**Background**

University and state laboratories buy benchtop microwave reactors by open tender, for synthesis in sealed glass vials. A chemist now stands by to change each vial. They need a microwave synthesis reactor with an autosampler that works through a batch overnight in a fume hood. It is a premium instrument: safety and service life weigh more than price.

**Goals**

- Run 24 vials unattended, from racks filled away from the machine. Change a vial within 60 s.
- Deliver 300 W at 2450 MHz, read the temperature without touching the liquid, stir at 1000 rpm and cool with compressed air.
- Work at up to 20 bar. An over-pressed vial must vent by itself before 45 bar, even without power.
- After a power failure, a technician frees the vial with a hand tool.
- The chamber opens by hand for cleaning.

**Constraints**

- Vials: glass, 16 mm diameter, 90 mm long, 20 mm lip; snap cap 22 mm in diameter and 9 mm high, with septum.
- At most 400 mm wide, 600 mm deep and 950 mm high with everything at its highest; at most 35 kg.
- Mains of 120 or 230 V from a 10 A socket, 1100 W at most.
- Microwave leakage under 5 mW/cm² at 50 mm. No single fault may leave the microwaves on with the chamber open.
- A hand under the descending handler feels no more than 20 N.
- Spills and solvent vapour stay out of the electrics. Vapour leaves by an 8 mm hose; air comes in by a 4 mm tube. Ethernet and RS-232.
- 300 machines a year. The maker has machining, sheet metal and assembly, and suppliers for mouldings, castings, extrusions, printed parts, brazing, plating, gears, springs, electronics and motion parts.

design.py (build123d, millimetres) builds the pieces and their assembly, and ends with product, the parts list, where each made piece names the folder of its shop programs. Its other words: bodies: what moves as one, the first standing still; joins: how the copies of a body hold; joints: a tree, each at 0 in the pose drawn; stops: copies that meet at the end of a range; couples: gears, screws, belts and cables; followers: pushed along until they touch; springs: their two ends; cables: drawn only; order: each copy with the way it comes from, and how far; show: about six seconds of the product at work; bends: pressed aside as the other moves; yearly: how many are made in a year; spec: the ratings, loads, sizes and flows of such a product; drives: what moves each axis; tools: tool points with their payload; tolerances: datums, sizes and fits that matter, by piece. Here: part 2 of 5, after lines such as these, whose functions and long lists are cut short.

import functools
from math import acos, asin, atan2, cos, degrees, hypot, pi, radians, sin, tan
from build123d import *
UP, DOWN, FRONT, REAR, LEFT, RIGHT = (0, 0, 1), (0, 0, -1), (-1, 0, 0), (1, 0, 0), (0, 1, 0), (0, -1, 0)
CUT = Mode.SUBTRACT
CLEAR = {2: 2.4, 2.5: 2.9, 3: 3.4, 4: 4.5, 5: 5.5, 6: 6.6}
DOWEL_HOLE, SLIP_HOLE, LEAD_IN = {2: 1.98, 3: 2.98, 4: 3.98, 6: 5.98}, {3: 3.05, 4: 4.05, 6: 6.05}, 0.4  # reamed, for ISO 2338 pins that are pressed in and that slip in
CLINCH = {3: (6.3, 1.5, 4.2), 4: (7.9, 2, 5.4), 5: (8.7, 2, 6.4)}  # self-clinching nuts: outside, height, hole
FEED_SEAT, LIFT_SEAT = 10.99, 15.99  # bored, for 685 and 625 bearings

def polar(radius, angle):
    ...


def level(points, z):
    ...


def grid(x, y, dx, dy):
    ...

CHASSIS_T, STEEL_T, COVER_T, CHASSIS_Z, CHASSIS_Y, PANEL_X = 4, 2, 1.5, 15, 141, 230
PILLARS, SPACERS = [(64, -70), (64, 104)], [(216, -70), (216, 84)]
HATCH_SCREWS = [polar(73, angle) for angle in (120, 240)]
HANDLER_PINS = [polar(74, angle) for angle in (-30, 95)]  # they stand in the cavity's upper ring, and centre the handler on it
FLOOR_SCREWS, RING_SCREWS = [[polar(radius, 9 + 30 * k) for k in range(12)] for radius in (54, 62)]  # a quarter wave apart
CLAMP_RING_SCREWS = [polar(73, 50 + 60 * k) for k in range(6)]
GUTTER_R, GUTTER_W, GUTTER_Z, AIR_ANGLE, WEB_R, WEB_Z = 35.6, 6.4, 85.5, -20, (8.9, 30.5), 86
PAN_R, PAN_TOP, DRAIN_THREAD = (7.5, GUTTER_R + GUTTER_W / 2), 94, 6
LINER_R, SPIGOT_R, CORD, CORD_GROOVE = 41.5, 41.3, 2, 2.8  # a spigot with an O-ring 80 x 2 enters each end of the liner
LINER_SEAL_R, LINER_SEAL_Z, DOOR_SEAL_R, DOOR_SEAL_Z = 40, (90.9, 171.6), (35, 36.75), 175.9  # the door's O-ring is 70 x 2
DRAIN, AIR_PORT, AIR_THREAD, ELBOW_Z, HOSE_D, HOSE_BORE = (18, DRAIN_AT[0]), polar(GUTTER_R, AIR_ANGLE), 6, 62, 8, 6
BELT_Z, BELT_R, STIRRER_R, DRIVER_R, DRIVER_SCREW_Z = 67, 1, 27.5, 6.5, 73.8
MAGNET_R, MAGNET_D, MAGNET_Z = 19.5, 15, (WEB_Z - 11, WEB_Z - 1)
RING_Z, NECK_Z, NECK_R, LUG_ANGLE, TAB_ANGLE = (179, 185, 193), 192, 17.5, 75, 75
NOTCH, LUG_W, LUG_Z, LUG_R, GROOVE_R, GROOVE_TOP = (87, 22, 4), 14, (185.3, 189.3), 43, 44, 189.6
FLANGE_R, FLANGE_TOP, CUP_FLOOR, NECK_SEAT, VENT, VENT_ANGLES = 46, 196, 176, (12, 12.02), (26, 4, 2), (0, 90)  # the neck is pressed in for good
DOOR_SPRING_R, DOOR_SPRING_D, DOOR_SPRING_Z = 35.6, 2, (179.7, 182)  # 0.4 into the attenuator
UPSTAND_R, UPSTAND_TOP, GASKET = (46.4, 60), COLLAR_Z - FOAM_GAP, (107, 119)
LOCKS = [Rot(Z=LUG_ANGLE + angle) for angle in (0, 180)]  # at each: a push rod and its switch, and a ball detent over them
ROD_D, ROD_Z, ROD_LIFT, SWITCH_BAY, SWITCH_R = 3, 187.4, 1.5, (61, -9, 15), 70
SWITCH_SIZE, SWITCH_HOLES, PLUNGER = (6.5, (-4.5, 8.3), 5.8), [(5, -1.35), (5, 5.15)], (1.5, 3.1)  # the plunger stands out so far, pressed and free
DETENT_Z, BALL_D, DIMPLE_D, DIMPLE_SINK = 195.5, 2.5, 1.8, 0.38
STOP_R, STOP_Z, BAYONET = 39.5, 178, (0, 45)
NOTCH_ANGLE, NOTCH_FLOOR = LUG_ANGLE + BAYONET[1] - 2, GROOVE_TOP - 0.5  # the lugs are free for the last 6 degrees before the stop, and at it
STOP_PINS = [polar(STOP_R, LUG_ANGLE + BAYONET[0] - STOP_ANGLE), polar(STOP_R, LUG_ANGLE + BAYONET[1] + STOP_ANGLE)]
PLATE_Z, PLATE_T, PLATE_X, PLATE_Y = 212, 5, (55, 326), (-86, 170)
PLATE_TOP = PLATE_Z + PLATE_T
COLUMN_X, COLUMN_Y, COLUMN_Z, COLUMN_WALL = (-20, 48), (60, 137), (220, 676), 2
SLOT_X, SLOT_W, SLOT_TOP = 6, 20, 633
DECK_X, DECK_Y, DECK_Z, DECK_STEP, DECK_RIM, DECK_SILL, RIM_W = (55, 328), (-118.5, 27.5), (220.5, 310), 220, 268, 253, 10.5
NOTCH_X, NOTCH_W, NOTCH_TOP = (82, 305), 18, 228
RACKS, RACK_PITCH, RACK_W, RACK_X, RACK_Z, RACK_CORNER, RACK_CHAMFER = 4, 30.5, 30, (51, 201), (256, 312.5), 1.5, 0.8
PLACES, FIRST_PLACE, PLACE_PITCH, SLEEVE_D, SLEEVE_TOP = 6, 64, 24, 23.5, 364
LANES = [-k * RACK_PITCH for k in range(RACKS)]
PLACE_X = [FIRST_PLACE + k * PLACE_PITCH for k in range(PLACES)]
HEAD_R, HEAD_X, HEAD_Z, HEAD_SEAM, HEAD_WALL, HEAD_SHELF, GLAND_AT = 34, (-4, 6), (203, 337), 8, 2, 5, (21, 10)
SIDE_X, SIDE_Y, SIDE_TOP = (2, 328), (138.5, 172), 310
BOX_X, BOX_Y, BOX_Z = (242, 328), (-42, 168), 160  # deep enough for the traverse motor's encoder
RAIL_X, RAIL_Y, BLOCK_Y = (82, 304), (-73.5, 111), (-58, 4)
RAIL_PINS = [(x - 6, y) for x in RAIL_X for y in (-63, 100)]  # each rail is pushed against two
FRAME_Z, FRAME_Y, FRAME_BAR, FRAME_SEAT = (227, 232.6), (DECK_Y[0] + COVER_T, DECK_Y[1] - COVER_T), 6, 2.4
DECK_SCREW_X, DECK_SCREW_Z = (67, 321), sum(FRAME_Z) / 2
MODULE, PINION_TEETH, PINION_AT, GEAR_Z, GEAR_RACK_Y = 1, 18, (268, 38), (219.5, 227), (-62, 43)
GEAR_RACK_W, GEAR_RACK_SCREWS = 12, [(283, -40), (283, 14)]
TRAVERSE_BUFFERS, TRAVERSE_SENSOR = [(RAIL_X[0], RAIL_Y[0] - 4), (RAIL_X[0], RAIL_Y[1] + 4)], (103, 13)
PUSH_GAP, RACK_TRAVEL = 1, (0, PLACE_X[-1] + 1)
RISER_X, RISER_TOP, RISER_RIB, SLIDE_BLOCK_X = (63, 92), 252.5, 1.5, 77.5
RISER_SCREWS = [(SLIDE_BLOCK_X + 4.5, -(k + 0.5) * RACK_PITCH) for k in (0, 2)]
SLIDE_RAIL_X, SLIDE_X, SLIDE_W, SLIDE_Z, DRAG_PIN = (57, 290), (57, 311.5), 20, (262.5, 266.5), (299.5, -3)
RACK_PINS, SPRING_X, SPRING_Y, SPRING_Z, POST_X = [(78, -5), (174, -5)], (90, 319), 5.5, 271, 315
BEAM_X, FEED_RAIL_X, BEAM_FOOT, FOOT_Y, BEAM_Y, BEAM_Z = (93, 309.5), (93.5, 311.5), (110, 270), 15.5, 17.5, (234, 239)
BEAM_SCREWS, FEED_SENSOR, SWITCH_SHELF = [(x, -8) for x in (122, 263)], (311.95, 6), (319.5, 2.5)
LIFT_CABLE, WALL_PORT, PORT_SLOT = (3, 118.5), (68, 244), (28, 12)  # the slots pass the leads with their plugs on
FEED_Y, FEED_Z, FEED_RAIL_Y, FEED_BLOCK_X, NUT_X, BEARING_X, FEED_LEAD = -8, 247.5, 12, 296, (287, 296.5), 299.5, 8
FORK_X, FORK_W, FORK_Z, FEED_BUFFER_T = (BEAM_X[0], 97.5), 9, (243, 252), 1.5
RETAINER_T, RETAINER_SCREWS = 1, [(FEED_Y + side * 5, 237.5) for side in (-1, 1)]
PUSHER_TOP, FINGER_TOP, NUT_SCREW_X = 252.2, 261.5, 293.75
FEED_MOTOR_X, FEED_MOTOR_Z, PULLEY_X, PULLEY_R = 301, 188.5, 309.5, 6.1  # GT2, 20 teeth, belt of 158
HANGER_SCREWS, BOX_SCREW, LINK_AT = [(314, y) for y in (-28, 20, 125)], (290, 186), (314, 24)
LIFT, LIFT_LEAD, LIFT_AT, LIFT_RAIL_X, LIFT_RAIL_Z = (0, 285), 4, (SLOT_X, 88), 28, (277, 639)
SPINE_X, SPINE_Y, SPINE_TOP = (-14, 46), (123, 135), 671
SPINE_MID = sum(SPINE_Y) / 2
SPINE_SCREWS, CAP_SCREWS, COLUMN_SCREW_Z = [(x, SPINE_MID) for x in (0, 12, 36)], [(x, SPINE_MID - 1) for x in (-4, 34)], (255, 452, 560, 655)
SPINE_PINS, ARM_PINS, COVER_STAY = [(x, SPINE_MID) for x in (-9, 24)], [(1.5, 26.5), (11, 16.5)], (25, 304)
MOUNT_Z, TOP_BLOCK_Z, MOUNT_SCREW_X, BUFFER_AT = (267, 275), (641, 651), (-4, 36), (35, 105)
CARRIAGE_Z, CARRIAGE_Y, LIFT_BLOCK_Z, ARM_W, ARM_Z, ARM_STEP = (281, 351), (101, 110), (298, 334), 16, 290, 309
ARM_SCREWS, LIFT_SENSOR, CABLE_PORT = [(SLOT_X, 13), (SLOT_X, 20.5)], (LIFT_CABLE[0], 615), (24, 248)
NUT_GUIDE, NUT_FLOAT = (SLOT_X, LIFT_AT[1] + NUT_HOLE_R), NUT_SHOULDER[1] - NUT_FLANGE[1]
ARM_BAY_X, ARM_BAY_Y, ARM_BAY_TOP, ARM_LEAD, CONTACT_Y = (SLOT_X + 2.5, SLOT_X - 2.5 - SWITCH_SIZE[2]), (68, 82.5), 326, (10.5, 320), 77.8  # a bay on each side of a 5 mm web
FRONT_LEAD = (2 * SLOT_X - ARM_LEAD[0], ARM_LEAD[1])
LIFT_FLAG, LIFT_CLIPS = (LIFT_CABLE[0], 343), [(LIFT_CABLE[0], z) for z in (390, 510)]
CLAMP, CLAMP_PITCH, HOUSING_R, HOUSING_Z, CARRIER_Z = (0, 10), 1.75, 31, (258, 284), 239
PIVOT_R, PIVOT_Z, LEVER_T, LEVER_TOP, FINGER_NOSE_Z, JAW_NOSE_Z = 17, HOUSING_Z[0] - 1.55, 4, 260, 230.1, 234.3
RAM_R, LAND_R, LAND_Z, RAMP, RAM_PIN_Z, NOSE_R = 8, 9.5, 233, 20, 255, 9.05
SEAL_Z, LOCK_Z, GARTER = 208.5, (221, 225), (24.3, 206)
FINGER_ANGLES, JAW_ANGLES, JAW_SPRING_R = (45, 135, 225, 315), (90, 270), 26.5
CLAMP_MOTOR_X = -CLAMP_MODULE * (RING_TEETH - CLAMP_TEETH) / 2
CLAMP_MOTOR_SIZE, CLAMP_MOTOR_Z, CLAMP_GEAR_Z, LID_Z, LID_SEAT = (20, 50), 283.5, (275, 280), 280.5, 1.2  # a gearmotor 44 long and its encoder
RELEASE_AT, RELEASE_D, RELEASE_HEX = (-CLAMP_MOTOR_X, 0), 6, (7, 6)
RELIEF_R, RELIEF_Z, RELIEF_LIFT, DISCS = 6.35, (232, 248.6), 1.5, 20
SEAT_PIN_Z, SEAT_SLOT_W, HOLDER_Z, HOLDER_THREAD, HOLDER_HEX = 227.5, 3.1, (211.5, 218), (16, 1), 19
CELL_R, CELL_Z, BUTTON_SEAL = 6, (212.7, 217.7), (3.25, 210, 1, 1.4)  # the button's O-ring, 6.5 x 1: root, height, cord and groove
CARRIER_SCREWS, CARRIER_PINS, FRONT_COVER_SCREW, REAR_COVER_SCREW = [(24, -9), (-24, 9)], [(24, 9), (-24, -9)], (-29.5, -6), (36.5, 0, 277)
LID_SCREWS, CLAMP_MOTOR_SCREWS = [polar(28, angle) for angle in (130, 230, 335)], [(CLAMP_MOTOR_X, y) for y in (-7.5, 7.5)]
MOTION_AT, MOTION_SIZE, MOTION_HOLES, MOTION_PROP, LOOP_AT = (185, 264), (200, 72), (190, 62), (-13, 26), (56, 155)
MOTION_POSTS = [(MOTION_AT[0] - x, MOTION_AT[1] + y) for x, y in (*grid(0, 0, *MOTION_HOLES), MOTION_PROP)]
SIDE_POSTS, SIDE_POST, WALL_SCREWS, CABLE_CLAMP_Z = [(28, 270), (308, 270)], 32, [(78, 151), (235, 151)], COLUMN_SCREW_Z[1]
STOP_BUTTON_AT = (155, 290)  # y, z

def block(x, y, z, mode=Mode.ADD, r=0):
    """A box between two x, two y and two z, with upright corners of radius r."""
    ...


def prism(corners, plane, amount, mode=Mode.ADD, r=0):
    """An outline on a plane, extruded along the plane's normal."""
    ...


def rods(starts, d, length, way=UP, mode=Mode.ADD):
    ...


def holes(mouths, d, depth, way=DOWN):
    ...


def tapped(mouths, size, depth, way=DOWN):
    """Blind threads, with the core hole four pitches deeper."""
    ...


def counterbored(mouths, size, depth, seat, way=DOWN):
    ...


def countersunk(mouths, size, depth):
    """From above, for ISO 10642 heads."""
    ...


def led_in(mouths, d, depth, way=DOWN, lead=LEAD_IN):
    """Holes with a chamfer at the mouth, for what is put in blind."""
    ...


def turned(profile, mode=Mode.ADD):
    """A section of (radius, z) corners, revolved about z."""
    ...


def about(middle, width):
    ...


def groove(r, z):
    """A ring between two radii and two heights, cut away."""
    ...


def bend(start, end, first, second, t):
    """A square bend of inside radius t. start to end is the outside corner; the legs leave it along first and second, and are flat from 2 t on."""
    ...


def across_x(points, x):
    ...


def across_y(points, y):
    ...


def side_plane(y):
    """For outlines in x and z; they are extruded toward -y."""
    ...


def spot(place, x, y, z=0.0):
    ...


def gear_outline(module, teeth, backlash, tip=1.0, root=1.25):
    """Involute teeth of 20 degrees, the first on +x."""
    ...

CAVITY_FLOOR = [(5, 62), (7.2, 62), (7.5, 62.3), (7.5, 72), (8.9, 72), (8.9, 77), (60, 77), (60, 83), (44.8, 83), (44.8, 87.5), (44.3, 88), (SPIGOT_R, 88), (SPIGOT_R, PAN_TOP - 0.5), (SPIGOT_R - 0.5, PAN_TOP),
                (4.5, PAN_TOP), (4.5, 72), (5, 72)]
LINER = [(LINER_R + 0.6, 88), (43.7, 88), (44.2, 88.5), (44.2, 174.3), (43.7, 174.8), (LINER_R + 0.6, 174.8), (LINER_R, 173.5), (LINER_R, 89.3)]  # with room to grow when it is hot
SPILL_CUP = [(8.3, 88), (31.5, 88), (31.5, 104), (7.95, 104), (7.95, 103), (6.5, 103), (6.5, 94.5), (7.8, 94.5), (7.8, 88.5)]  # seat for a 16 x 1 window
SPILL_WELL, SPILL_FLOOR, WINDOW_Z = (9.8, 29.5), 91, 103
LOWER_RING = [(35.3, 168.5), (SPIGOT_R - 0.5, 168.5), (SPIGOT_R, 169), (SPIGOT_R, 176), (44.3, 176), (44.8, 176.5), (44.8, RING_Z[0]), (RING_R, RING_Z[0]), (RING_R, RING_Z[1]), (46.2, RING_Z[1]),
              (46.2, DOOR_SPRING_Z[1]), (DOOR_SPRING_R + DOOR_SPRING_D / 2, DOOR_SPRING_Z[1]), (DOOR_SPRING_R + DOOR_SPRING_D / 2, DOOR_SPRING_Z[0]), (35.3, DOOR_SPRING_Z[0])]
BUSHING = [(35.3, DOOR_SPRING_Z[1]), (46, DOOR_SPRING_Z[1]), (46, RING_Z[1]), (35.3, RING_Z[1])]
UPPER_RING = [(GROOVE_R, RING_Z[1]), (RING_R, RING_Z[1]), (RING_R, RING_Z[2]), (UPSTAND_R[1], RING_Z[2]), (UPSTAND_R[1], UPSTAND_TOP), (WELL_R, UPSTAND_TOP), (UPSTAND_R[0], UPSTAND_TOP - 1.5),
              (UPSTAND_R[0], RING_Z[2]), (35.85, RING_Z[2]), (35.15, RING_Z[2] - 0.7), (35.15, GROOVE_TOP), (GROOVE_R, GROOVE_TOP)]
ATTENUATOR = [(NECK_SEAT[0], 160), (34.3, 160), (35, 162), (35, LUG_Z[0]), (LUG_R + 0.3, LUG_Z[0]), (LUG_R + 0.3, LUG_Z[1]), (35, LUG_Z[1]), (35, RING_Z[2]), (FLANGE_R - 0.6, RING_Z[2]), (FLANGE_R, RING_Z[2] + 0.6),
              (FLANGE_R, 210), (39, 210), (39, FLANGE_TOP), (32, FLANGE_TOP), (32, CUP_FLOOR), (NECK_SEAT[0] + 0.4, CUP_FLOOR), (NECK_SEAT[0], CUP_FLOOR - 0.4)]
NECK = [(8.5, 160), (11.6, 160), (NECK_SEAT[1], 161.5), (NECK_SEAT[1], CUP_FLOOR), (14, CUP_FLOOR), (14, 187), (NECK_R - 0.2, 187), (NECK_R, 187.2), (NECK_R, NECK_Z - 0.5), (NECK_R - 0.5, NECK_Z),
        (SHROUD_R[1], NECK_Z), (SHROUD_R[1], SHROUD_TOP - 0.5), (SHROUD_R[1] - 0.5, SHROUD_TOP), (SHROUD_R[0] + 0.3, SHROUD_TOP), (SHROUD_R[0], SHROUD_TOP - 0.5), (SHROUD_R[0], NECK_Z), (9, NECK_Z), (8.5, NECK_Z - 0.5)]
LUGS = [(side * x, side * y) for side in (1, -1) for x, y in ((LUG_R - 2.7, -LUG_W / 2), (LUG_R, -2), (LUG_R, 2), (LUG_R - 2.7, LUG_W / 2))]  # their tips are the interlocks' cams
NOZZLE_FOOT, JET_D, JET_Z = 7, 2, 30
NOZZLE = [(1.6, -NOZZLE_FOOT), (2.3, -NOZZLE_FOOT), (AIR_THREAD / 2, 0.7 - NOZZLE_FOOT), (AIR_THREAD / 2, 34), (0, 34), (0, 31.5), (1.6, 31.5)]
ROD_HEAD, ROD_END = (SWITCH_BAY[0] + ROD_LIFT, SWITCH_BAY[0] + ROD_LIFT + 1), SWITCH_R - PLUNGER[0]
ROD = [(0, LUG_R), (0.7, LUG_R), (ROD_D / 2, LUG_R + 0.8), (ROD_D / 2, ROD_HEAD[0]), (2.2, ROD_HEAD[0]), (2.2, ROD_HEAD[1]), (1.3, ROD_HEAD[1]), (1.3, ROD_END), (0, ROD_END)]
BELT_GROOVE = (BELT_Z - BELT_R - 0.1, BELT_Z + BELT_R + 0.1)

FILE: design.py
def grooved_rim(pitch_r, foot, top):
    (low, high), root, rim = BELT_GROOVE, pitch_r - BELT_R, pitch_r + 1.5
    return [(rim, foot), (rim, low), (root, low), (root, high), (rim, high), (rim, top)]


STIRRER_PULLEY = [(11.96, 62.4), (12.36, 62), *grooved_rim(STIRRER_R, 62, MAGNET_Z[1]), (10.5, MAGNET_Z[1]), (10.5, 72), (11.96, 72)]
DRIVER_PULLEY = [(1.5, 63), *grooved_rim(DRIVER_R, 63, 70.5), (6, 70.5), (6, 77), (1.5, 77)]


def gutter_plan(z):
    with BuildSketch(Plane.XY.offset(z)) as gutter:
        SlotArc(Edge.make_circle(GUTTER_R, start_angle=AIR_ANGLE + 12, end_angle=AIR_ANGLE + 348), GUTTER_W)
    return gutter.sketch


def make_cavity_floor():
    """A stainless pan, sealed to the liner, and only a web over the stirrer's magnets, so that eddy currents hardly brake them. A gutter round the spill cup leads to the drain."""
    with BuildPart() as floor:
        turned(CAVITY_FLOOR)  # seat for two 6802 bearings; M10 x 1 for the infrared sensor
        groove((LINER_SEAL_R, SPIGOT_R), about(LINER_SEAL_Z[0], CORD_GROOVE))
        groove(WEB_R, (77, WEB_Z))
        groove(PAN_R, (88, PAN_TOP))
        extrude(gutter_plan(GUTTER_Z), amount=88 - GUTTER_Z, dir=UP, mode=CUT)
        holes(level(FLOOR_SCREWS, 83), CLEAR[4], 6)
        holes(level([DRAIN], 77), 10, DRAIN_THREAD + 1.5, UP)  # M10 x 1 for the drain's elbow; its core hole opens into the gutter only
        holes(level([DRAIN], 77), 9, DRAIN_THREAD + 3.5, UP)
        holes(level([AIR_PORT], 88), AIR_THREAD, 11)  # M6 right through, for the air fitting from below and the nozzle from above
    return floor.part


def make_air_nozzle():
    """It is screwed into the air port, tight on the fitting's end. Its jet is drilled after that, and points at the liquid in the vial."""
    with BuildPart() as nozzle:
        turned(NOZZLE)
        holes([(0, 0, JET_Z)], JET_D, 4, FRONT)
    return nozzle.part


def make_liner():
    with BuildPart() as liner:
        turned(LINER)
    return liner.part


def make_spill_cup():
    with BuildPart() as cup:
        turned(SPILL_CUP)
        with BuildSketch(Plane.XY.offset(SPILL_FLOOR)):  # the boss in the middle carries the infrared window
            Circle(SPILL_WELL[1])
            Circle(SPILL_WELL[0], mode=CUT)
        extrude(amount=SPILL_CUP[2][1] - SPILL_FLOOR, mode=CUT)
    return cup.part


INTERLOCKS = [place * Pos(SWITCH_R, 0, RING_Z[1]) for place in LOCKS]


def switch_holes(places, z):
    return [spot(place, x, y, z) for place in places for x, y in SWITCH_HOLES]


def make_lower_ring():
    """Its skirt is sealed to the liner outside and to the attenuator inside, so that no vapour reaches the waveguide, the door's spring or the room."""
    with BuildPart() as ring:
        turned(LOWER_RING)
        groove((LINER_SEAL_R, SPIGOT_R), about(LINER_SEAL_Z[1], CORD_GROOVE))
        groove(DOOR_SEAL_R, about(DOOR_SEAL_Z, CORD_GROOVE))
        holes(level(STOP_PINS, DOOR_SPRING_Z[1]), DOWEL_HOLE[3], DOOR_SPRING_Z[1] - STOP_Z + 1)
        countersunk(level(RING_SCREWS, RING_Z[1]), 4, 6)
        holes(level(CLAMP_RING_SCREWS, RING_Z[1]), 3, 6)
        holes(switch_holes(INTERLOCKS, 0), 2, 6)
    return ring.part


def make_bushing():
    with BuildPart() as bushing:
        turned(BUSHING)
        holes(level(STOP_PINS, RING_Z[1]), CLEAR[3], RING_Z[1] - DOOR_SPRING_Z[1])
    return bushing.part


def bar_across(angle, width, length, z, mode, r=0.0):
    with BuildSketch(Plane.XY.offset(z[0])) as bar:
        RectangleRounded(length, width, r, rotation=angle) if r else Rectangle(length, width, rotation=angle)
    extrude(bar.sketch, amount=z[1] - z[0], mode=mode)


def outward(place):
    return spot(place, 1, 0)


def bay_plan(place, z):
    x, y0, y1 = SWITCH_BAY
    with BuildSketch(Plane(place * Pos(x, y0, z))) as bay:
        RectangleRounded(30, y1 - y0, 3.2, align=Align.MIN)
    return bay.sketch


def make_upper_ring():
    """The bayonet's socket and the well's floor. The interlocks lie outside its upstand; their rods end in the lugs' groove, where no finger reaches."""
    with BuildPart() as ring:
        turned(UPPER_RING)
        bar_across(NOTCH_ANGLE, NOTCH[1], NOTCH[0], (NOTCH_FLOOR, RING_Z[2]), CUT, NOTCH[2])  # the bayonet's way in
        counterbored(level(CLAMP_RING_SCREWS, RING_Z[2]), 3, 8, 3.5)
        holes(level(HATCH_SCREWS, RING_Z[2]), 4, 8)
        holes(level(HANDLER_PINS, RING_Z[2]), DOWEL_HOLE[6], 8)
        for place in LOCKS:
            extrude(bay_plan(place, RING_Z[1]), amount=RING_Z[2] - RING_Z[1], dir=UP, mode=CUT)
            holes([spot(place, LUG_R, 0, ROD_Z)], ROD_D + 0.1, SWITCH_BAY[0] - LUG_R, outward(place))
            holes([spot(place, FLANGE_R, 0, DETENT_Z)], 4, UPSTAND_R[1] - FLANGE_R, outward(place))
    return ring.part


def make_interlock_rod():
    with BuildPart() as rod:
        turned(ROD)
    return rod.part


def make_attenuator():
    """A cup with two bayonet lugs, two tabs to turn it by and a dimple for each detent."""
    with BuildPart() as lugs:
        rods([(0, 0, 160)], 70, 33)
        prism(LUGS, Plane.XY.offset(LUG_Z[0]).rotated((0, 0, LUG_ANGLE)), LUG_Z[1] - LUG_Z[0])
        fillet(lugs.edges().filter_by(Axis.Z).filter_by(lambda e: e.length < 4.5 and hypot(e.center().X, e.center().Y) < 36 and LUG_Z[0] < e.center().Z < LUG_Z[1]), 3)
        rods([(0, 0, RING_Z[2])], 94, FLANGE_TOP - RING_Z[2])
        bar_across(TAB_ANGLE, LUG_W, 94, (FLANGE_TOP, 210), Mode.ADD)
    with BuildPart() as attenuator:
        turned(ATTENUATOR)
        add(lugs.part, mode=Mode.INTERSECT)
        for place in LOCKS:
            holes([spot(place, FLANGE_R - 1, 0, DETENT_Z)], DIMPLE_D, 1, outward(place))
    return attenuator.part


def make_attenuator_neck():
    """The seal in its shroud closes round the cap's skirt. A vial vents under it, through the slots and down past the vial into the cavity, which the drain leads outside."""
    with BuildPart() as neck:
        turned(NECK)
        with BuildSketch(Plane.XY.offset(NECK_Z)):
            for angle in VENT_ANGLES:
                SlotOverall(*VENT[:2], rotation=angle)
        extrude(amount=-VENT[2], mode=CUT)
    return neck.part


def make_stirrer_pulley():
    with BuildPart() as pulley:
        turned(STIRRER_PULLEY)
        holes([(x, 0, MAGNET_Z[1]) for x in (-MAGNET_R, MAGNET_R)], MAGNET_D - 0.2, MAGNET_Z[1] - MAGNET_Z[0])
    return pulley.part


def make_driver_pulley():
    with BuildPart() as pulley:
        turned(DRIVER_PULLEY)
        holes([(6, 0, DRIVER_SCREW_Z)], 3, 12, FRONT)
    return pulley.part


# ---------------------------------------------------------------- base plate, deck and racks

RAILS = {9: dict(high=6.5, pitch=20, seat=3, wide=20, top=10), 12: dict(high=8, pitch=25, seat=3.5, wide=27, top=13)}  # MGN profile rails
BLOCKS = {"9C": (9, 28.9, 10, 15), "9H": (9, 39.9, 16, 15), "12C": (12, 34.7, 15, 20)}  # size, length, holes along and across


def rail_holes(size, span, every=1):
    pitch, length = RAILS[size]["pitch"], span[1] - span[0]
    count = int((length - 10) // pitch)
    return [span[0] + (length - count * pitch) / 2 + k * pitch for k in range(0, count + 1, every)]


def nema_holes(x, y):
    return grid(x, y, 31, 31)  # NEMA 17


TRAVERSE_RAIL_SCREWS = [(x, y) for x in RAIL_X for y in rail_holes(9, RAIL_Y, 2)]
TRAVERSE_BLOCK_SCREWS = [at for x in RAIL_X for y in BLOCK_Y for at in grid(x, y, 15, 10)]
SLIDE_BLOCK_SCREWS = [at for y in LANES for at in grid(SLIDE_BLOCK_X, y, 16, 15)]
SLIDE_SCREW_X = rail_holes(9, SLIDE_RAIL_X, 3)
FEED_RAIL_SCREWS = [(x, FEED_RAIL_Y) for x in rail_holes(9, FEED_RAIL_X)[1::2]]
FEED_BLOCK_SCREWS = grid(FEED_BLOCK_X, FEED_RAIL_Y, 10, 15)
LIFT_RAIL_SCREWS = [(LIFT_RAIL_X, z) for z in rail_holes(12, LIFT_RAIL_Z, 2)]
LIFT_BLOCK_SCREWS = [at for z in LIFT_BLOCK_Z for at in grid(LIFT_RAIL_X, z, 20, 15)]
POST_SCREWS = [(POST_X, FRAME_Y[0] + FRAME_BAR / 2), (POST_X, FRAME_Y[1] - FRAME_BAR / 2)]
PLAY_HOLE, PLAY_PILOT = 4.1, 23.2  # a NEMA 17 motor moves 0.5 each way in these, to tension a belt
MESH_HOLE, FAR_PIN_HOLE = 3.8, 6.3  # the gear rack moves 0.4 each way, to set its mesh; the second handler pin only clocks


def make_base_plate():
    (x0, x1), (y0, y1), t = PLATE_X, PLATE_Y, PLATE_T
    outline = [(x0, y0), (x1, y0), (x1, FEED_Y - 10), (315, FEED_Y - 10), (315, FEED_Y + 21), (x1, FEED_Y + 21), (x1, y1), (SIDE_X[0] + 2, y1),
               (SIDE_X[0] + 2, COLUMN_Y[1]), (COLUMN_X[0], COLUMN_Y[1]), (COLUMN_X[0], COLUMN_Y[0]), (x0, COLUMN_Y[0])]
    with BuildPart() as plate:
        prism(outline, Plane.XY, t, r=3)
        block((262, 316), (146, 164), (0, t), CUT, 6)  # cable way
        holes(level([PINION_AT], t), 22.1, t)
        holes(level(nema_holes(*PINION_AT), t), CLEAR[3], t)
        holes(level(SPINE_SCREWS, t), CLEAR[5], t)
        holes(level(PILLARS + SPACERS, t), CLEAR[6], t)
        for at, d in zip(HANDLER_PINS, (SLIP_HOLE[6], FAR_PIN_HOLE)):
            led_in([(*at, 0)], d, t, UP, 1)
        holes(level(SPINE_PINS, t), DOWEL_HOLE[4], t)
        holes(level(RAIL_PINS, t), DOWEL_HOLE[3], t)
        holes(level([*TRAVERSE_RAIL_SCREWS, *TRAVERSE_BUFFERS, TRAVERSE_SENSOR, *WALL_SCREWS], t), 3, t)
        holes(level(BEAM_SCREWS + HANGER_SCREWS, t), 4, t)
    return plate.part


def make_deck_frame():
    """The deck's floor. Its window passes over the feed; the tab in the window's corner works the home switch"""
    (y0, y1), bar, t = FRAME_Y, FRAME_BAR, FRAME_Z[1] - FRAME_Z[0]
    with BuildPart() as frame:
        prism([(60, y0), (325, y0), (325, y0 + bar), (317, y0 + bar), (317, y1 - bar), (325, y1 - bar), (325, y1), (60, y1)], Plane.XY, t, r=1)
        prism([(96, y0 + bar), (276, y0 + bar), (276, y1 - bar), (109, y1 - bar), (109, 0), (96, 0)], Plane.XY, t, CUT, 3)
        counterbored(level(TRAVERSE_BLOCK_SCREWS, t), 3, t, FRAME_SEAT)
        holes(level(GEAR_RACK_SCREWS, t), MESH_HOLE, t)
        holes(level(GEAR_RACK_SCREWS, t), 7, FRAME_SEAT)
        holes(level(RISER_SCREWS, t), 4, t)
        holes(level(POST_SCREWS, t), 3, t)
        for y, way in ((y0, LEFT), (y1, RIGHT)):
            tapped([(DECK_SCREW_X[0], y, t / 2)], 3, 6, way)
            holes([(DECK_SCREW_X[1], y, t / 2)], 3, bar, way)
    return frame.part


def make_riser():
    """Its channels set the slides' blocks parallel"""
    seat, half = RISER_TOP - FRAME_Z[1], RAILS[9]["wide"] / 2 + 0.025
    high = seat + RISER_RIB
    with BuildPart() as riser:
        block(RISER_X, (LANES[-1] - 13, 13), (0, high))
        for y in LANES:
            block(RISER_X, (y - half, y + half), (seat, high), CUT)
        counterbored(level(SLIDE_BLOCK_SCREWS, 0), 3, seat, seat - 5, UP)
        counterbored(level(RISER_SCREWS, high), 4, high, 5 + RISER_RIB)
    return riser.part


def make_spring_bar():
    """It anchors the return springs, and is the slides' home stop"""
    (y0, y1), high = FRAME_Y, SLIDE_Z[1] - FRAME_Z[1]
    with BuildPart() as bar:
        block((SLIDE_X[1], 323.5), (y0 + 0.2, y1 - 0.2), (0, high))
        with BuildSketch(Plane.YZ.offset(SLIDE_X[1])):
            with Locations(((y0 + y1) / 2, 0)):
                RectangleRounded(y1 - y0 - 2 * FRAME_BAR - 0.4, 2 * (high - 6), 4.5)
        extrude(amount=12, mode=CUT)
        holes(level(POST_SCREWS, high), CLEAR[3], high)
        holes([(SPRING_X[1], y + SPRING_Y, high) for y in LANES], 3, 6)
    return bar.part


def make_deck_cover():
    t, (x0, x1), (y0, y1), (z0, z1) = COVER_T, DECK_X, DECK_Y, DECK_Z
    flat = (y0 + 2 * t, y1 - 2 * t)
    with BuildPart() as cover:
        block((DECK_STEP + 2 * t, x1 - 2 * t), flat, (z1 - t, z1))
        for x, way, foot in ((DECK_STEP, 1, DECK_RIM), (x1, -1, z0)):
            bend((x, flat[0], z1), (x, flat[1], z1), (way, 0, 0), DOWN, t)
            block((x, x + way * t), flat, (z1 - 2 * t, z1 - 3 * t))
            block((x, x + way * t), (y0 + t + 0.2, y1 - t - 0.2), (z1 - 3 * t, foot))
        for y, way in ((y0, 1), (y1, -1)):
            bend((DECK_STEP + 2 * t, y, z1), (x1 - 2 * t, y, z1), (0, way, 0), DOWN, t)
            prism([(x0 + t, z0), (x1, z0), (x1, z1 - 3 * t), (x1 - 2 * t, z1 - 3 * t), (x1 - 2 * t, z1 - 2 * t), (DECK_STEP + 2 * t, z1 - 2 * t), (DECK_STEP + 2 * t, z1 - 3 * t),
                   (DECK_STEP, z1 - 3 * t), (DECK_STEP, DECK_RIM - 2 * t), (x0 + t, DECK_RIM - 2 * t)], side_plane(max(y, y + way * t)), t)
            bend((x0 + t, y, DECK_RIM), (DECK_STEP - t, y, DECK_RIM), (0, way, 0), DOWN, t)
            block((x0 + t, DECK_STEP - t), (y + way * 2 * t, y + way * RIM_W), (DECK_RIM - t, DECK_RIM))
            for x in NOTCH_X:
                block((x - NOTCH_W / 2, x + NOTCH_W / 2), (y, y + way * t), (z0, NOTCH_TOP), CUT)
            holes([(x, y, DECK_SCREW_Z) for x in DECK_SCREW_X], CLEAR[3], t, (0, way, 0))
        for y in LANES:
            block((DECK_STEP, DECK_STEP + t), about(y + SPRING_Y, 10), (DECK_RIM, SPRING_Z + 5), CUT)  # for the return springs
        block((255, NOTCH_X[1]), (y1 - t, y1), (z0, NOTCH_TOP), CUT)  # for the rack and pinion
        block((NOTCH_X[0], TRAVERSE_SENSOR[0] + 8), (y1 - t, y1), (z0, NOTCH_TOP), CUT)  # for the home switch's cable
    return cover.part


def make_deck_front():
    (y0, y1), z0 = DECK_Y, DECK_Z[0]
    with BuildPart() as front:
        prism([(y0, z0), (y1, z0), (y1, DECK_RIM), (y1 - RIM_W, DECK_RIM), (y1 - RIM_W, DECK_SILL), (y0 + RIM_W, DECK_SILL), (y0 + RIM_W, DECK_RIM), (y0, DECK_RIM)], Plane.XY, COVER_T, r=1.5)
    return front.part


def make_slide():
    t = SLIDE_Z[1] - SLIDE_Z[0]
    with BuildPart() as slide:
        block(SLIDE_X, (-SLIDE_W / 2, SLIDE_W / 2), (0, t))
        holes([*[(x, 0, t) for x in SLIDE_SCREW_X], (SPRING_X[0], SPRING_Y, t)], 3, t)
        holes(level(RACK_PINS, t), DOWEL_HOLE[4], t)
        holes(level([DRAG_PIN], t), DOWEL_HOLE[3], t)  # by this pin the pusher draws home a rack that its spring doesn't
    return slide.part


SPIGOT_D, SPIGOT_L, POCKET_L, SPRING_ROOM, RACK_H, SLEEVE_H = 21, 8, 32, 21, RACK_Z[1] - RACK_Z[0], SLEEVE_TOP - RACK_Z[1]
SLEEVE = [(8.4, -SPIGOT_L), (SPIGOT_D / 2 - 0.6, -SPIGOT_L), (SPIGOT_D / 2 - 0.17, 1.5 - SPIGOT_L), (SPIGOT_D / 2 - 0.1, 0), (SLEEVE_D / 2 + 0.15, 0),
          (SLEEVE_D / 2 - 0.35, SLEEVE_H - 0.6), (SLEEVE_D / 2 - 0.95, SLEEVE_H), (9.4, SLEEVE_H), (9, SLEEVE_H - 0.6)]  # drafted inside and out


def make_rack():
    seat = SLIDE_Z[1] - RACK_Z[0]
    with BuildPart() as rack:
        block(RACK_X, (-RACK_W / 2, RACK_W / 2), (0, RACK_H), r=RACK_CORNER)
        chamfer(rack.faces().sort_by(Axis.Z)[-1].edges(), RACK_CHAMFER)
        block((SLIDE_X[0] - 3, RACK_X[1] + 10), (-SLIDE_W / 2 - 0.5, SLIDE_W / 2 + 0.5), (0, seat), CUT, 3.5)
        block((SPRING_X[0] - 6, RACK_X[1] + 10), (1, SLIDE_W / 2 + 0.5), (seat, SPRING_ROOM), CUT, 3.5)
        holes([(x, 0, RACK_H) for x in PLACE_X], SPIGOT_D, POCKET_L)
        led_in(level(RACK_PINS, seat), 4.2, 9, UP, 2.4)
    return rack.part


def make_sleeve():
    with BuildPart() as sleeve:
        turned(SLEEVE)
    return sleeve.part


RETURN_SPRING = dict(wire=0.7, outer=7, active_coils=190, free_length=145, fitted_length=SPRING_X[1] - SPRING_X[0] - 4, ends="hooks")
JAW_SPRING = dict(wire=0.7, outer=4.2, active_coils=9, free_length=14.6, fitted_length=10.4, ends="closed")
ROD_SPRING = dict(wire=0.35, outer=3.7, active_coils=6, free_length=10, fitted_length=SWITCH_R - ROD_HEAD[1], ends="closed")


def coil(spring):
    with BuildPart() as tube:
        rods([(0, 0, 0)], spring["outer"], spring["fitted_length"])
        holes([(0, 0, 0)], spring["outer"] - 2 * spring["wire"], spring["fitted_length"], UP)
    return tube.part


def make_return_spring():
    return coil(RETURN_SPRING)


def make_jaw_spring():
    return coil(JAW_SPRING)


def make_interlock_spring():
    return coil(ROD_SPRING)


# ---------------------------------------------------------------- traverse and feed drives

PINION_HUB, PINION_TOP, PINION_SCREW_Z = (14, 214.3), 226, 216.9
PITCH_X, BACKLASH = PINION_AT[0] + MODULE * PINION_TEETH / 2, 0.08
RACK_GAPS = [PINION_AT[1] + k * pi * MODULE for k in range(-31, 2)]


def make_traverse_pinion():
    with BuildPart() as pinion:
        extrude(Pos(Z=GEAR_Z[0]) * gear_outline(MODULE, PINION_TEETH, BACKLASH), amount=PINION_TOP - GEAR_Z[0], dir=UP)
        rods([(0, 0, PINION_HUB[1])], PINION_HUB[0], GEAR_Z[0] - PINION_HUB[1])
        holes([(0, 0, GEAR_Z[1])], 5, 14)
        holes([(7, 0, PINION_SCREW_Z)], 3, 7, FRONT)
    return pinion.part


def make_gear_rack():
    half = lambda depth: pi * MODULE / 4 + BACKLASH / 2 - depth * tan(radians(20))
    high = GEAR_Z[1] - GEAR_Z[0]
    with BuildPart() as rack:
        block((PITCH_X - MODULE, PITCH_X - MODULE + GEAR_RACK_W), GEAR_RACK_Y, (0, high))
        with BuildSketch():
            with Locations(*[(PITCH_X, y) for y in RACK_GAPS]):
                Polygon(*[(depth, side * half(depth)) for depth, side in ((-MODULE, -1), (1.25 * MODULE, -1), (1.25 * MODULE, 1), (-MODULE, 1))], align=None)
        extrude(amount=high, mode=CUT)
        holes(level(GEAR_RACK_SCREWS, high), 3, high)
    return rack.part


FEED_SWITCH = Pos(*FEED_SENSOR, BEAM_Z[1])

def make_feed_beam():
    """The fork at its front guards the screw's free end and carries a buffer; the shelf at its rear carries the home switch."""
    top, (shelf_x, shelf_y) = BEAM_Z[1], SWITCH_SHELF
    with BuildPart() as beam:
        block(BEAM_FOOT, (-FOOT_Y, FOOT_Y), (PLATE_TOP, BEAM_Z[0]))
        block(BEAM_X, (-BEAM_Y, BEAM_Y), BEAM_Z)
        block((BEAM_X[1], shelf_x), (shelf_y, BEAM_Y), BEAM_Z)
        holes([(BEAM_X[1] + 3, shelf_y - 1, top)], 6, top - BEAM_Z[0])  # the cutter's corner
        block((BEARING_X - 1, BEAM_X[1]), (-BEAM_Y, 0.8), (top, 256))
        block(FORK_X, (-BEAM_Y, 0.8), (top, FORK_Z[1]))
        block(FORK_X, (FEED_Y - FORK_W / 2, FEED_Y + FORK_W / 2), FORK_Z, CUT)
        holes([(BEAM_X[1], FEED_Y, FEED_Z)], FEED_SEAT, BEAM_X[1] - BEARING_X, FRONT)  # two 685 bearings
        holes([(BEAM_X[1], FEED_Y, FEED_Z)], 9.5, 13, FRONT)
        tapped(across_x(RETAINER_SCREWS, BEAM_X[1]), 3, 7, FRONT)
        holes(switch_holes([FEED_SWITCH], 0), 2, top - BEAM_Z[0])
        counterbored(level(BEAM_SCREWS, top), 4, top - PLATE_TOP, 10)
        tapped(level(FEED_RAIL_SCREWS, top), 3, 7)
    return beam.part


def make_feed_buffer():
    """A pad at each end of the feed, round the screw."""
    with BuildPart() as pad:
        block((-8, 8), (BEAM_Z[1] + 0.5 - FEED_Z, FORK_Z[1] - FEED_Z), (0, FEED_BUFFER_T), r=1)
        holes([(0, 0, 0)], FORK_W, FEED_BUFFER_T, UP)
        block((-FORK_W / 2, FORK_W / 2), (0, 8), (0, FEED_BUFFER_T), CUT)
    return pad.part


def make_bearing_retainer():
    """It holds the feed screw's bearings in the beam against the thrust of the feed."""
    with BuildPart() as retainer:
        block((-BEAM_Y, FEED_Y + 9.5), (BEAM_Z[0] + 0.5, 256), (0, RETAINER_T), r=1.5)
        holes([(FEED_Y, FEED_Z, RETAINER_T)], 9.5, RETAINER_T)
        holes(level(RETAINER_SCREWS, RETAINER_T), CLEAR[3], RETAINER_T)
    return retainer.part


def make_pusher():
    """The feed's carriage. Its finger stands between the tail of the rail that is in line and that slide's drag pin."""
    seat = BEAM_Z[1] + RAILS[9]["top"]
    with BuildPart() as pusher:
        block(NUT_X, (FEED_Y - 8, 1.3), (FEED_Z - 7.5, FEED_Z + 7.5))
        block((NUT_X[0], FEED_BLOCK_X + 10), (1.3, FEED_RAIL_Y + 10.7), (seat, PUSHER_TOP))
        with BuildSketch(Plane((NUT_X[1], 1.3, seat))):  # the cutter's corner
            Rectangle(1.6, 1.6, align=(Align.MIN, Align.MAX))
            with Locations((1.6, -1.6)):
                Circle(1.6, mode=CUT)
        extrude(amount=PUSHER_TOP - seat)
        block((SLIDE_RAIL_X[1] + PUSH_GAP, NUT_X[1]), (FEED_Y - 3.5, 1.3), (FEED_Z + 7.5, FINGER_TOP))
        holes([(NUT_X[0], FEED_Y, FEED_Z)], 12, NUT_X[1] - NUT_X[0], REAR)  # M12 x 1 for the nut
        holes([(NUT_SCREW_X, FEED_Y, FINGER_TOP)], 3, FINGER_TOP - FEED_Z)  # a set screw locks the nut
        holes(level(FEED_BLOCK_SCREWS, PUSHER_TOP), CLEAR[3], PUSHER_TOP - seat)
    return pusher.part


def make_motor_hanger():
    t, x, top = STEEL_T, FEED_MOTOR_X, PLATE_Z
    y0, y1, low = BOX_Y[0] + COVER_T, BOX_Y[1] - COVER_T, BOX_Z + 3.5
    with BuildPart() as hanger:
        block((x, x + t), (y0 + 2 * t, y1 - 2 * t), (low, top - 2 * t))
        for run in ((y0 + 3 * t, FEED_Y - 11), (FEED_Y + 14, 138)):
            bend((x, run[0], top), (x, run[1], top), REAR, DOWN, t)
            block((x + 2 * t, 321), run, (top - t, top))
        for y, way in ((y0, 1), (y1, -1)):
            bend((x + t, y, low + 2), (x + t, y, top - 4 * t), FRONT, (0, way, 0), t)
            block((BOX_SCREW[0] - 7, x - t), (y, y + way * t), (low + 2, top - 4 * t))
            holes(across_y([BOX_SCREW], y), CLINCH[3][2], t, (0, way, 0))
        holes([(x, FEED_Y, FEED_MOTOR_Z)], PLAY_PILOT, t, REAR)
        holes(across_x(nema_holes(FEED_Y, FEED_MOTOR_Z), x), PLAY_HOLE, t, REAR)
        holes(level(HANGER_SCREWS, top), CLEAR[4], t)
    return hanger.part


def make_motor_box():
    t, (x0, x1), (y0, y1), top = COVER_T, BOX_X, BOX_Y, PLATE_Z - 0.5
    along, across = (x0 + 2 * t, x1 - 2 * t), (y0 + 2 * t, y1 - 2 * t)
    with BuildPart() as box:
        block(along, across, (BOX_Z, BOX_Z + t))
        for x, way in ((x0, 1), (x1, -1)):
            bend((x, across[0], BOX_Z), (x, across[1], BOX_Z), (way, 0, 0), UP, t)
            block((x, x + way * t), across, (BOX_Z + 2 * t, top))
        for y, way in ((y0, 1), (y1, -1)):
            bend((along[0], y, BOX_Z), (along[1], y, BOX_Z), (0, way, 0), UP, t)
            block(along, (y, y + way * t), (BOX_Z + 2 * t, BOX_Z + 3 * t))
            block(BOX_X, (y, y + way * t), (BOX_Z + 3 * t, top))
            holes(across_y([BOX_SCREW], y), CLEAR[3], t, (0, way, 0))
        holes(level([LINK_AT], BOX_Z + t), 12.2, t)
    return box.part


# ---------------------------------------------------------------- column and side housing

def ports(places, y, size, depth):
    """Upright slots through a wall, from y toward +y."""
    with BuildSketch(side_plane(y)) as slots:
        with Locations(*places):
            SlotOverall(*size, rotation=90)
    extrude(slots.sketch, amount=depth, dir=LEFT, mode=CUT)


def make_spine():
    face, back = SPINE_Y
    with BuildPart() as spine:
        block(SPINE_X, SPINE_Y, (PLATE_TOP, SPINE_TOP))
        holes(across_y([*LIFT_RAIL_SCREWS, LIFT_SENSOR], face), 3, back - face, LEFT)
        ports([CABLE_PORT], face, (PORT_SLOT[0], 10), back - face)
        counterbored([(x, back, sum(z) / 2) for x in MOUNT_SCREW_X for z in (MOUNT_Z, TOP_BLOCK_Z)], 4, back - face, 5, RIGHT)
        tapped(level(SPINE_SCREWS, PLATE_TOP), 5, 13, UP)
        led_in(level(SPINE_PINS, PLATE_TOP), SLIP_HOLE[4], 8, UP)
        tapped(level(CAP_SCREWS, SPINE_TOP), 4, 9)
        tapped([(SPINE_X[1], SPINE_MID, z) for z in COLUMN_SCREW_Z], 3, 7, FRONT)
    return spine.part


def make_lift_motor_mount():
    t = MOUNT_Z[1] - MOUNT_Z[0]
    with BuildPart() as mount:
        block((LIFT_AT[0] - 21, 43), (LIFT_AT[1] - 21, SPINE_Y[0]), (0, t), r=2)
        holes(level([LIFT_AT], t), 22.1, t)
        holes(level([LIFT_CABLE], t), 6, t)  # a notch, which the home switch's lead is laid in
        block((LIFT_CABLE[0] - 3, LIFT_CABLE[0] + 3), (LIFT_CABLE[1], SPINE_Y[0]), (0, t), CUT)
        holes(level(nema_holes(*LIFT_AT), t), CLEAR[3], t)
        tapped([(x, SPINE_Y[0], t / 2) for x in MOUNT_SCREW_X], 4, 11, RIGHT)
    return mount.part


def make_lift_top_block():
    t = TOP_BLOCK_Z[1] - TOP_BLOCK_Z[0]
    with BuildPart() as top:
        block((-11, 43), (LIFT_AT[1] - 13, SPINE_Y[0]), (0, t), r=2)
        holes(level([LIFT_AT], t), LIFT_SEAT, 5)  # 625 bearing
        holes(level([LIFT_AT], t), 13, t)
        tapped([(x, SPINE_Y[0], t / 2) for x in MOUNT_SCREW_X], 4, 11, RIGHT)
    return top.part


CONTACT_SWITCHES = [Plane((x, CONTACT_Y, ARM_Z + PLUNGER[0]), x_dir=UP, z_dir=REAR).location for x in ARM_BAY_X]


def arm_bay(plane):
    with BuildSketch(plane) as bay:
        with Locations((ARM_BAY_Y[0], ARM_Z - 5)):
            RectangleRounded(ARM_BAY_Y[1] - ARM_BAY_Y[0], ARM_BAY_TOP - ARM_Z + 5, 4.2, align=Align.MIN)
    return bay.sketch


def make_lift_arm():
    """It goes down by its own weight only. If the head meets something, the nut runs on alone, and each of the switches in the two bays, which feel its flange, stops the motor."""
    x = (SLOT_X - ARM_W / 2, SLOT_X + ARM_W / 2)
    with BuildPart() as arm:
        block((x[0], LIFT_RAIL_X + 14), CARRIAGE_Y, CARRIAGE_Z)
        block(x, (30, CARRIAGE_Y[0]), (ARM_Z, HEAD_Z[1]))
        block(x, (9, 30), (ARM_Z, ARM_STEP))
        holes(across_y(LIFT_BLOCK_SCREWS, CARRIAGE_Y[0]), CLEAR[3], CARRIAGE_Y[1] - CARRIAGE_Y[0], LEFT)
        holes(across_y([LIFT_FLAG], CARRIAGE_Y[0]), 4, CARRIAGE_Y[1] - CARRIAGE_Y[0], LEFT)  # a steel screw's head works the home switch
        holes(level([LIFT_AT], HEAD_Z[1]), 10.3, HEAD_Z[1] - ARM_Z)
        tapped(level([NUT_GUIDE], ARM_Z), 3, 8, UP)
        for bay in ARM_BAY_X:
            extrude(arm_bay(Plane.YZ.offset(bay)), amount=SWITCH_SIZE[2], dir=REAR, mode=CUT)
        tapped(switch_holes(CONTACT_SWITCHES[:1], 0), 2, 6, FRONT)  # right through the web, for the screws from both sides
        holes(across_y([ARM_LEAD, FRONT_LEAD], 30), 4, ARM_BAY_Y[0] - 30, LEFT)  # for the switches' leads
        holes(level(ARM_SCREWS, ARM_STEP), CLEAR[3], ARM_STEP - ARM_Z)
        led_in(level(ARM_PINS, ARM_Z), SLIP_HOLE[3], 5, UP)
        tapped(across_x([COVER_STAY], x[1]), 3, 7, FRONT)
    return arm.part


COLUMN_R = 2.5


def make_column_cover():
    (x0, x1), (y0, y1), w = COLUMN_X, COLUMN_Y, COLUMN_WALL
    with BuildPart() as cover:
        block(COLUMN_X, COLUMN_Y, COLUMN_Z, r=COLUMN_R)
        block((x0 + w, x1 - w), (y0 + w, y1 - w), COLUMN_Z, CUT, COLUMN_R - w)
        for x, wide, y, top, r in ((SLOT_X, SLOT_W, y0 + w, SLOT_TOP, 3.2), (CABLE_PORT[0], PORT_SLOT[1], y1, CABLE_PORT[1] + PORT_SLOT[0] / 2 + 1, 4)):
            prism([(x - wide / 2, 200), (x + wide / 2, 200), (x + wide / 2, top), (x - wide / 2, top)], side_plane(y), w, CUT, r)
        holes([(x1, SPINE_MID, z) for z in COLUMN_SCREW_Z], CLEAR[3], w, FRONT)
    return cover.part


def make_column_cap():
    (x0, x1), (y0, y1), w, t = COLUMN_X, COLUMN_Y, COLUMN_WALL + 0.2, COLUMN_Z[1] - SPINE_TOP
    with BuildPart() as cap:
        block((x0 + w, x1 - w), (y0 + w, y1 - w), (0, t), r=1)
        countersunk(level(CAP_SCREWS, t), 4, t)
    return cap.part


def make_board_wall():
    t, y = COVER_T, SIDE_Y[0]
    with BuildPart() as wall:
        block((SIDE_X[0] + 2, SIDE_X[1] - 2), (y, y + t), (PLATE_TOP + 2 * t, SIDE_TOP - 2))
        bend((50, y, PLATE_TOP), (255, y, PLATE_TOP), LEFT, UP, t)
        block((50, 255), (y + 2 * t, y + 19), (PLATE_TOP, PLATE_TOP + t))
        holes(level(WALL_SCREWS, PLATE_TOP + t), CLEAR[3], t)
        holes(across_y(MOTION_POSTS + SIDE_POSTS, y), 4.2, t, LEFT)
        ports([CABLE_PORT, WALL_PORT], y, PORT_SLOT, t)
    return wall.part


def make_side_cover():
    t, (x0, x1), (y0, y1) = COVER_T, SIDE_X, SIDE_Y
    along, high, deep = (x0 + 2 * t, x1 - 2 * t), (PLATE_TOP, SIDE_TOP - 2 * t), (y0, y1 - 2 * t)
    with BuildPart() as cover:
        block(along, (y1 - t, y1), high)
        bend((along[0], y1, SIDE_TOP), (along[1], y1, SIDE_TOP), RIGHT, DOWN, t)
        block(along, (y1 - 3 * t, y1 - 2 * t), (SIDE_TOP - t, SIDE_TOP))
        block(SIDE_X, (y0, y1 - 3 * t), (SIDE_TOP - t, SIDE_TOP))
        for x, way in ((x0, 1), (x1, -1)):
            bend((x, y1, high[0]), (x, y1, high[1]), (way, 0, 0), RIGHT, t)
            block((x, x + way * t), deep, high)
        holes(across_y(SIDE_POSTS, y1), CLEAR[3], t, RIGHT)
        holes(level([LOOP_AT], SIDE_TOP), 20.2, t)
        holes(across_x([STOP_BUTTON_AT], x0), 16.2, t, REAR)
    return cover.part


# ---------------------------------------------------------------- head

STAY_SEAT = SLOT_X + ARM_W / 2 + 6


def head_plan(z, r):
    with BuildSketch(Plane((sum(HEAD_X) / 2, 0, z))) as outline:
        SlotCenterToCenter(HEAD_X[1] - HEAD_X[0], 2 * r)
    return outline.sketch


def head_shell(keep):
    """The part of the head's cover between two x, with the bosses for its screws."""
    (z0, z1), w, (x, y), (_, side, z) = HEAD_Z, HEAD_WALL, FRONT_COVER_SCREW, REAR_COVER_SCREW
    with BuildPart() as room:
        extrude(head_plan(z0, HEAD_R - w), amount=z1 - z0 - w)
        block((HOUSING_R - 2, HEAD_X[1] + HEAD_R), about(side, 11), about(z, 12), CUT)
        rods([(0, 0, z0)], 2 * HOUSING_R, z1 - z0 - w)
        block((x * 0.87, x * 1.5), about(y, 16), (CARRIER_Z - HEAD_SHELF, CARRIER_Z), CUT)
        block((SLOT_X + ARM_W / 2, HEAD_R), (COVER_STAY[0] - 5, HEAD_R), about(COVER_STAY[1], 12), CUT)  # a boss against the arm takes the pull of the cable's loop
    with BuildPart() as shell:
        extrude(head_plan(z0, HEAD_R), amount=z1 - z0)
        fillet(shell.faces().sort_by(Axis.Z)[-1].edges(), 1.5)
        add(room.part, mode=CUT)
        holes(level([FRONT_COVER_SCREW], CARRIER_Z), CLEAR[3], HEAD_SHELF)
        block((SLOT_X - ARM_W / 2 - 0.5, SLOT_X + ARM_W / 2 + 0.5), (29.5, HEAD_R), (ARM_Z - 0.5, z1), CUT)
        block(keep, (-HEAD_R, HEAD_R), HEAD_Z, Mode.INTERSECT)
    return shell.part


def make_head_front_cover():
    return head_shell((HEAD_X[0] - HEAD_R, HEAD_SEAM - 0.5))


def make_head_rear_cover():
    """Its two screws are reached from behind. With the head down, it comes off a little rearward and then up, and lays the release spindle open."""
    top, back = HEAD_Z[1], HEAD_X[1] + HEAD_R
    with BuildPart() as cover:
        add(head_shell((HEAD_SEAM + 0.5, back)))
        block((HEAD_SEAM - 4, HEAD_SEAM + 0.6), (-31.6, -30.2), (ARM_Z + 4, top - 6))  # tongue behind the seam
        block((HEAD_SEAM + 0.5, HEAD_SEAM + 4), (-32.5, -30.2), (ARM_Z + 4, top - 6))
        holes(level([GLAND_AT], top), 20.5, HEAD_WALL)  # for an M20 gland
        counterbored(across_x([COVER_STAY], HEAD_R), 3, HEAD_R - SLOT_X, HEAD_R - STAY_SEAT, FRONT)
        counterbored(across_x([REAR_COVER_SCREW[1:]], back), 3, back - HOUSING_R + 1, back - REAR_COVER_SCREW[0], FRONT)
    return cover.part


# ---------------------------------------------------------------- clamp, inside the head

# Sections of its turned pieces
HOUSING = [(16.4, 258), (HOUSING_R, 258), (HOUSING_R, 284), (25.4, 284), (25, 283.6), (25, 270.5), (14, 270.5), (14, 269), (15.99, 269), (15.99, 258.4)]  # seat for a 6804 bearing
MOTOR_PLATE = [(3, LID_Z), (24.6, LID_Z), (24.98, LID_Z + 0.4), (24.98, 284), (HOUSING_R, 284), (HOUSING_R, ARM_Z), (3, ARM_Z)]
NUT_Z = (259.2, 274.3)
CLAMP_BODY = [(6, NUT_Z[0]), (11.8, NUT_Z[0]), (11.8, 262), (10, 262), (10, NUT_Z[1] - 0.5), (9.5, NUT_Z[1]), (6, NUT_Z[1])]  # M12 inside
GEAR_CUP = [(10.4, 269), (11.8, 269), (11.8, 271.3), (24, 271.3), (24, CLAMP_GEAR_Z[1]), (22.3, CLAMP_GEAR_Z[1]), (22.04, CLAMP_GEAR_Z[1] - 0.3), (22.04, CLAMP_GEAR_Z[0]), (19.5, CLAMP_GEAR_Z[0]),
            (19.5, NUT_Z[1]), (9.98, NUT_Z[1]), (9.98, 269.4)]
RAM_THREAD, RAM_RELIEF, RAM_BORE, RAM_PIN_HOLE, LOCK_SEAT = (261.7, 278.5), (4.8, 258.7), 3.5, 4.5, (8, 8.02)
RAM = [(RELIEF_R + 0.3, LOCK_Z[0]), (7.7, LOCK_Z[0]), (LOCK_SEAT[1], LOCK_Z[0] + 0.4), (LOCK_SEAT[1], LOCK_Z[1]), (LAND_R, LOCK_Z[1]), (LAND_R, LAND_Z),
       (RAM_R - 0.02, round(LAND_Z + (LAND_R - RAM_R + 0.02) / tan(radians(RAMP)), 2)), (RAM_R - 0.02, RAM_RELIEF[1] - 0.5), (RAM_R - 0.5, RAM_RELIEF[1]), RAM_RELIEF, (RAM_RELIEF[0], RAM_THREAD[0]),
       (6, RAM_THREAD[0]), (6, RAM_THREAD[1] - 1), (5, RAM_THREAD[1]), (RAM_BORE / 2, RAM_THREAD[1]), (RAM_BORE / 2, RELIEF_Z[1]), (RELIEF_R, RELIEF_Z[1]), (RELIEF_R, LOCK_Z[0] + 0.3)]
HOLDER_R, RUN_OUT, STEM_R, HEX_R = HOLDER_THREAD[0] / 2, 1.5 * HOLDER_THREAD[1], RELIEF_R - 0.04, 10.5
SEAT_THREAD, HOLDER_UNDERCUT = (HOLDER_Z[0] + RUN_OUT, HOLDER_Z[1] - RUN_OUT), ((HOLDER_R - 1, HOLDER_R + 0.1), (HOLDER_Z[0], HOLDER_Z[0] + RUN_OUT))
CELL_SEAT = [(CELL_R + 0.05, SEAT_THREAD[0]), (HOLDER_R - 0.5, SEAT_THREAD[0]), (HOLDER_R, SEAT_THREAD[0] + 0.5), (HOLDER_R, SEAT_THREAD[1]), (HOLDER_R - 0.7, SEAT_THREAD[1]), (HOLDER_R - 0.7, HOLDER_Z[1]),
             (LAND_R, HOLDER_Z[1]), (LAND_R, LOCK_Z[0] - RELIEF_LIFT), (STEM_R, LOCK_Z[0] - RELIEF_LIFT), (STEM_R, RELIEF_Z[0] - 0.3), (STEM_R - 0.3, RELIEF_Z[0]), (RAM_BORE / 2, RELIEF_Z[0]),
             (RAM_BORE / 2, CELL_Z[1]), (CELL_R + 0.05, CELL_Z[1])]
CELL_HOLDER = [(4.4, SEAL_Z), (9, SEAL_Z), (HOLDER_HEX / 2 - 0.1, SEAL_Z + 0.4), (HOLDER_HEX / 2 - 0.1, HOLDER_Z[0]), (HEX_R, HOLDER_Z[0] + 1), (HEX_R, HOLDER_Z[1]), (HOLDER_R, HOLDER_Z[1]),
               (HOLDER_R, HOLDER_Z[0]), (4.4, HOLDER_Z[0]), (4.1, HOLDER_Z[0] - 0.5), (4.1, SEAL_Z + 0.3)]  # its face seals the septum on the vial's rim
BUTTON = [(0, SEAL_Z - 0.2), (3.7, SEAL_Z - 0.2), (4, SEAL_Z + 0.1), (4, HOLDER_Z[0]), (5.5, HOLDER_Z[0]), (5.5, CELL_Z[0] - 0.2), (0, CELL_Z[0] - 0.2)]
RELEASE_SPINDLE = [(0, CLAMP_GEAR_Z[0]), (1.7, CLAMP_GEAR_Z[0]), (2, CLAMP_GEAR_Z[0] + 0.3), (2, CLAMP_GEAR_Z[1]), (RELEASE_D / 2 - 0.3, CLAMP_GEAR_Z[1]), (RELEASE_D / 2, CLAMP_GEAR_Z[1] + 0.3), (RELEASE_D / 2, ARM_Z),
                   (4.5, ARM_Z), (4.5, ARM_Z + RELEASE_HEX[1]), (0, ARM_Z + RELEASE_HEX[1])]


def round_levers(radius):
    return Locations(*[Rot(Z=angle) * Pos(radius, 0) for angle in FINGER_ANGLES + JAW_ANGLES])


def head_slots():
    with BuildSketch(Plane.XY.offset(HOUSING_Z[0])) as slots:
        with round_levers(PIVOT_R):
            SlotOverall(12.2, LEVER_T + 1)
    return slots.sketch


def make_clamp_housing():
    """Its underside shuts the pivot pins in their seats."""
    with BuildPart() as housing:
        turned(HOUSING)
        extrude(head_slots(), amount=LEVER_TOP + 1 - HOUSING_Z[0], dir=UP, mode=CUT)
        tapped(level(CARRIER_SCREWS, HOUSING_Z[0]), 4, 8.5, UP)
        holes(level(CARRIER_PINS, HOUSING_Z[0]), DOWEL_HOLE[3], 5, UP)
        led_in(level([polar(JAW_SPRING_R, angle) for angle in JAW_ANGLES], HOUSING_Z[0]), 4.6, 10, UP)
        tapped(level(LID_SCREWS, HOUSING_Z[1]), 3, 6)
        holes(across_x([REAR_COVER_SCREW[1:]], HOUSING_R), 3, 7, FRONT)
    return housing.part


def motor_pocket(z):
    with BuildSketch(Plane.XY.offset(z)) as pocket:
        Circle(4.5)
        with Locations((CLAMP_MOTOR_X, 0)):
            Circle(CLAMP_MOTOR_SIZE[0] / 2 + 0.3)
    return pocket.sketch


def make_motor_plate():
    """The motor is sunk in it, and so stands clear of the cover's roof."""
    t = ARM_Z - LID_Z
    with BuildPart() as plate:
        turned(MOTOR_PLATE)
        extrude(motor_pocket(CLAMP_MOTOR_Z), amount=ARM_Z - CLAMP_MOTOR_Z, dir=UP, mode=CUT)
        holes(level(LID_SCREWS, ARM_Z), CLEAR[3], 6)
        holes(level(ARM_SCREWS, ARM_Z), 3, t)
        holes(level(ARM_PINS, ARM_Z), DOWEL_HOLE[3], 4.5)
        holes([(CLAMP_MOTOR_X, 0, ARM_Z)], 7.1, t)
        led_in(level([RELEASE_AT], ARM_Z), SLIP_HOLE[RELEASE_D], t)
        counterbored(level(CLAMP_MOTOR_SCREWS, LID_Z), 2.5, t, LID_SEAT, UP)
    return plate.part
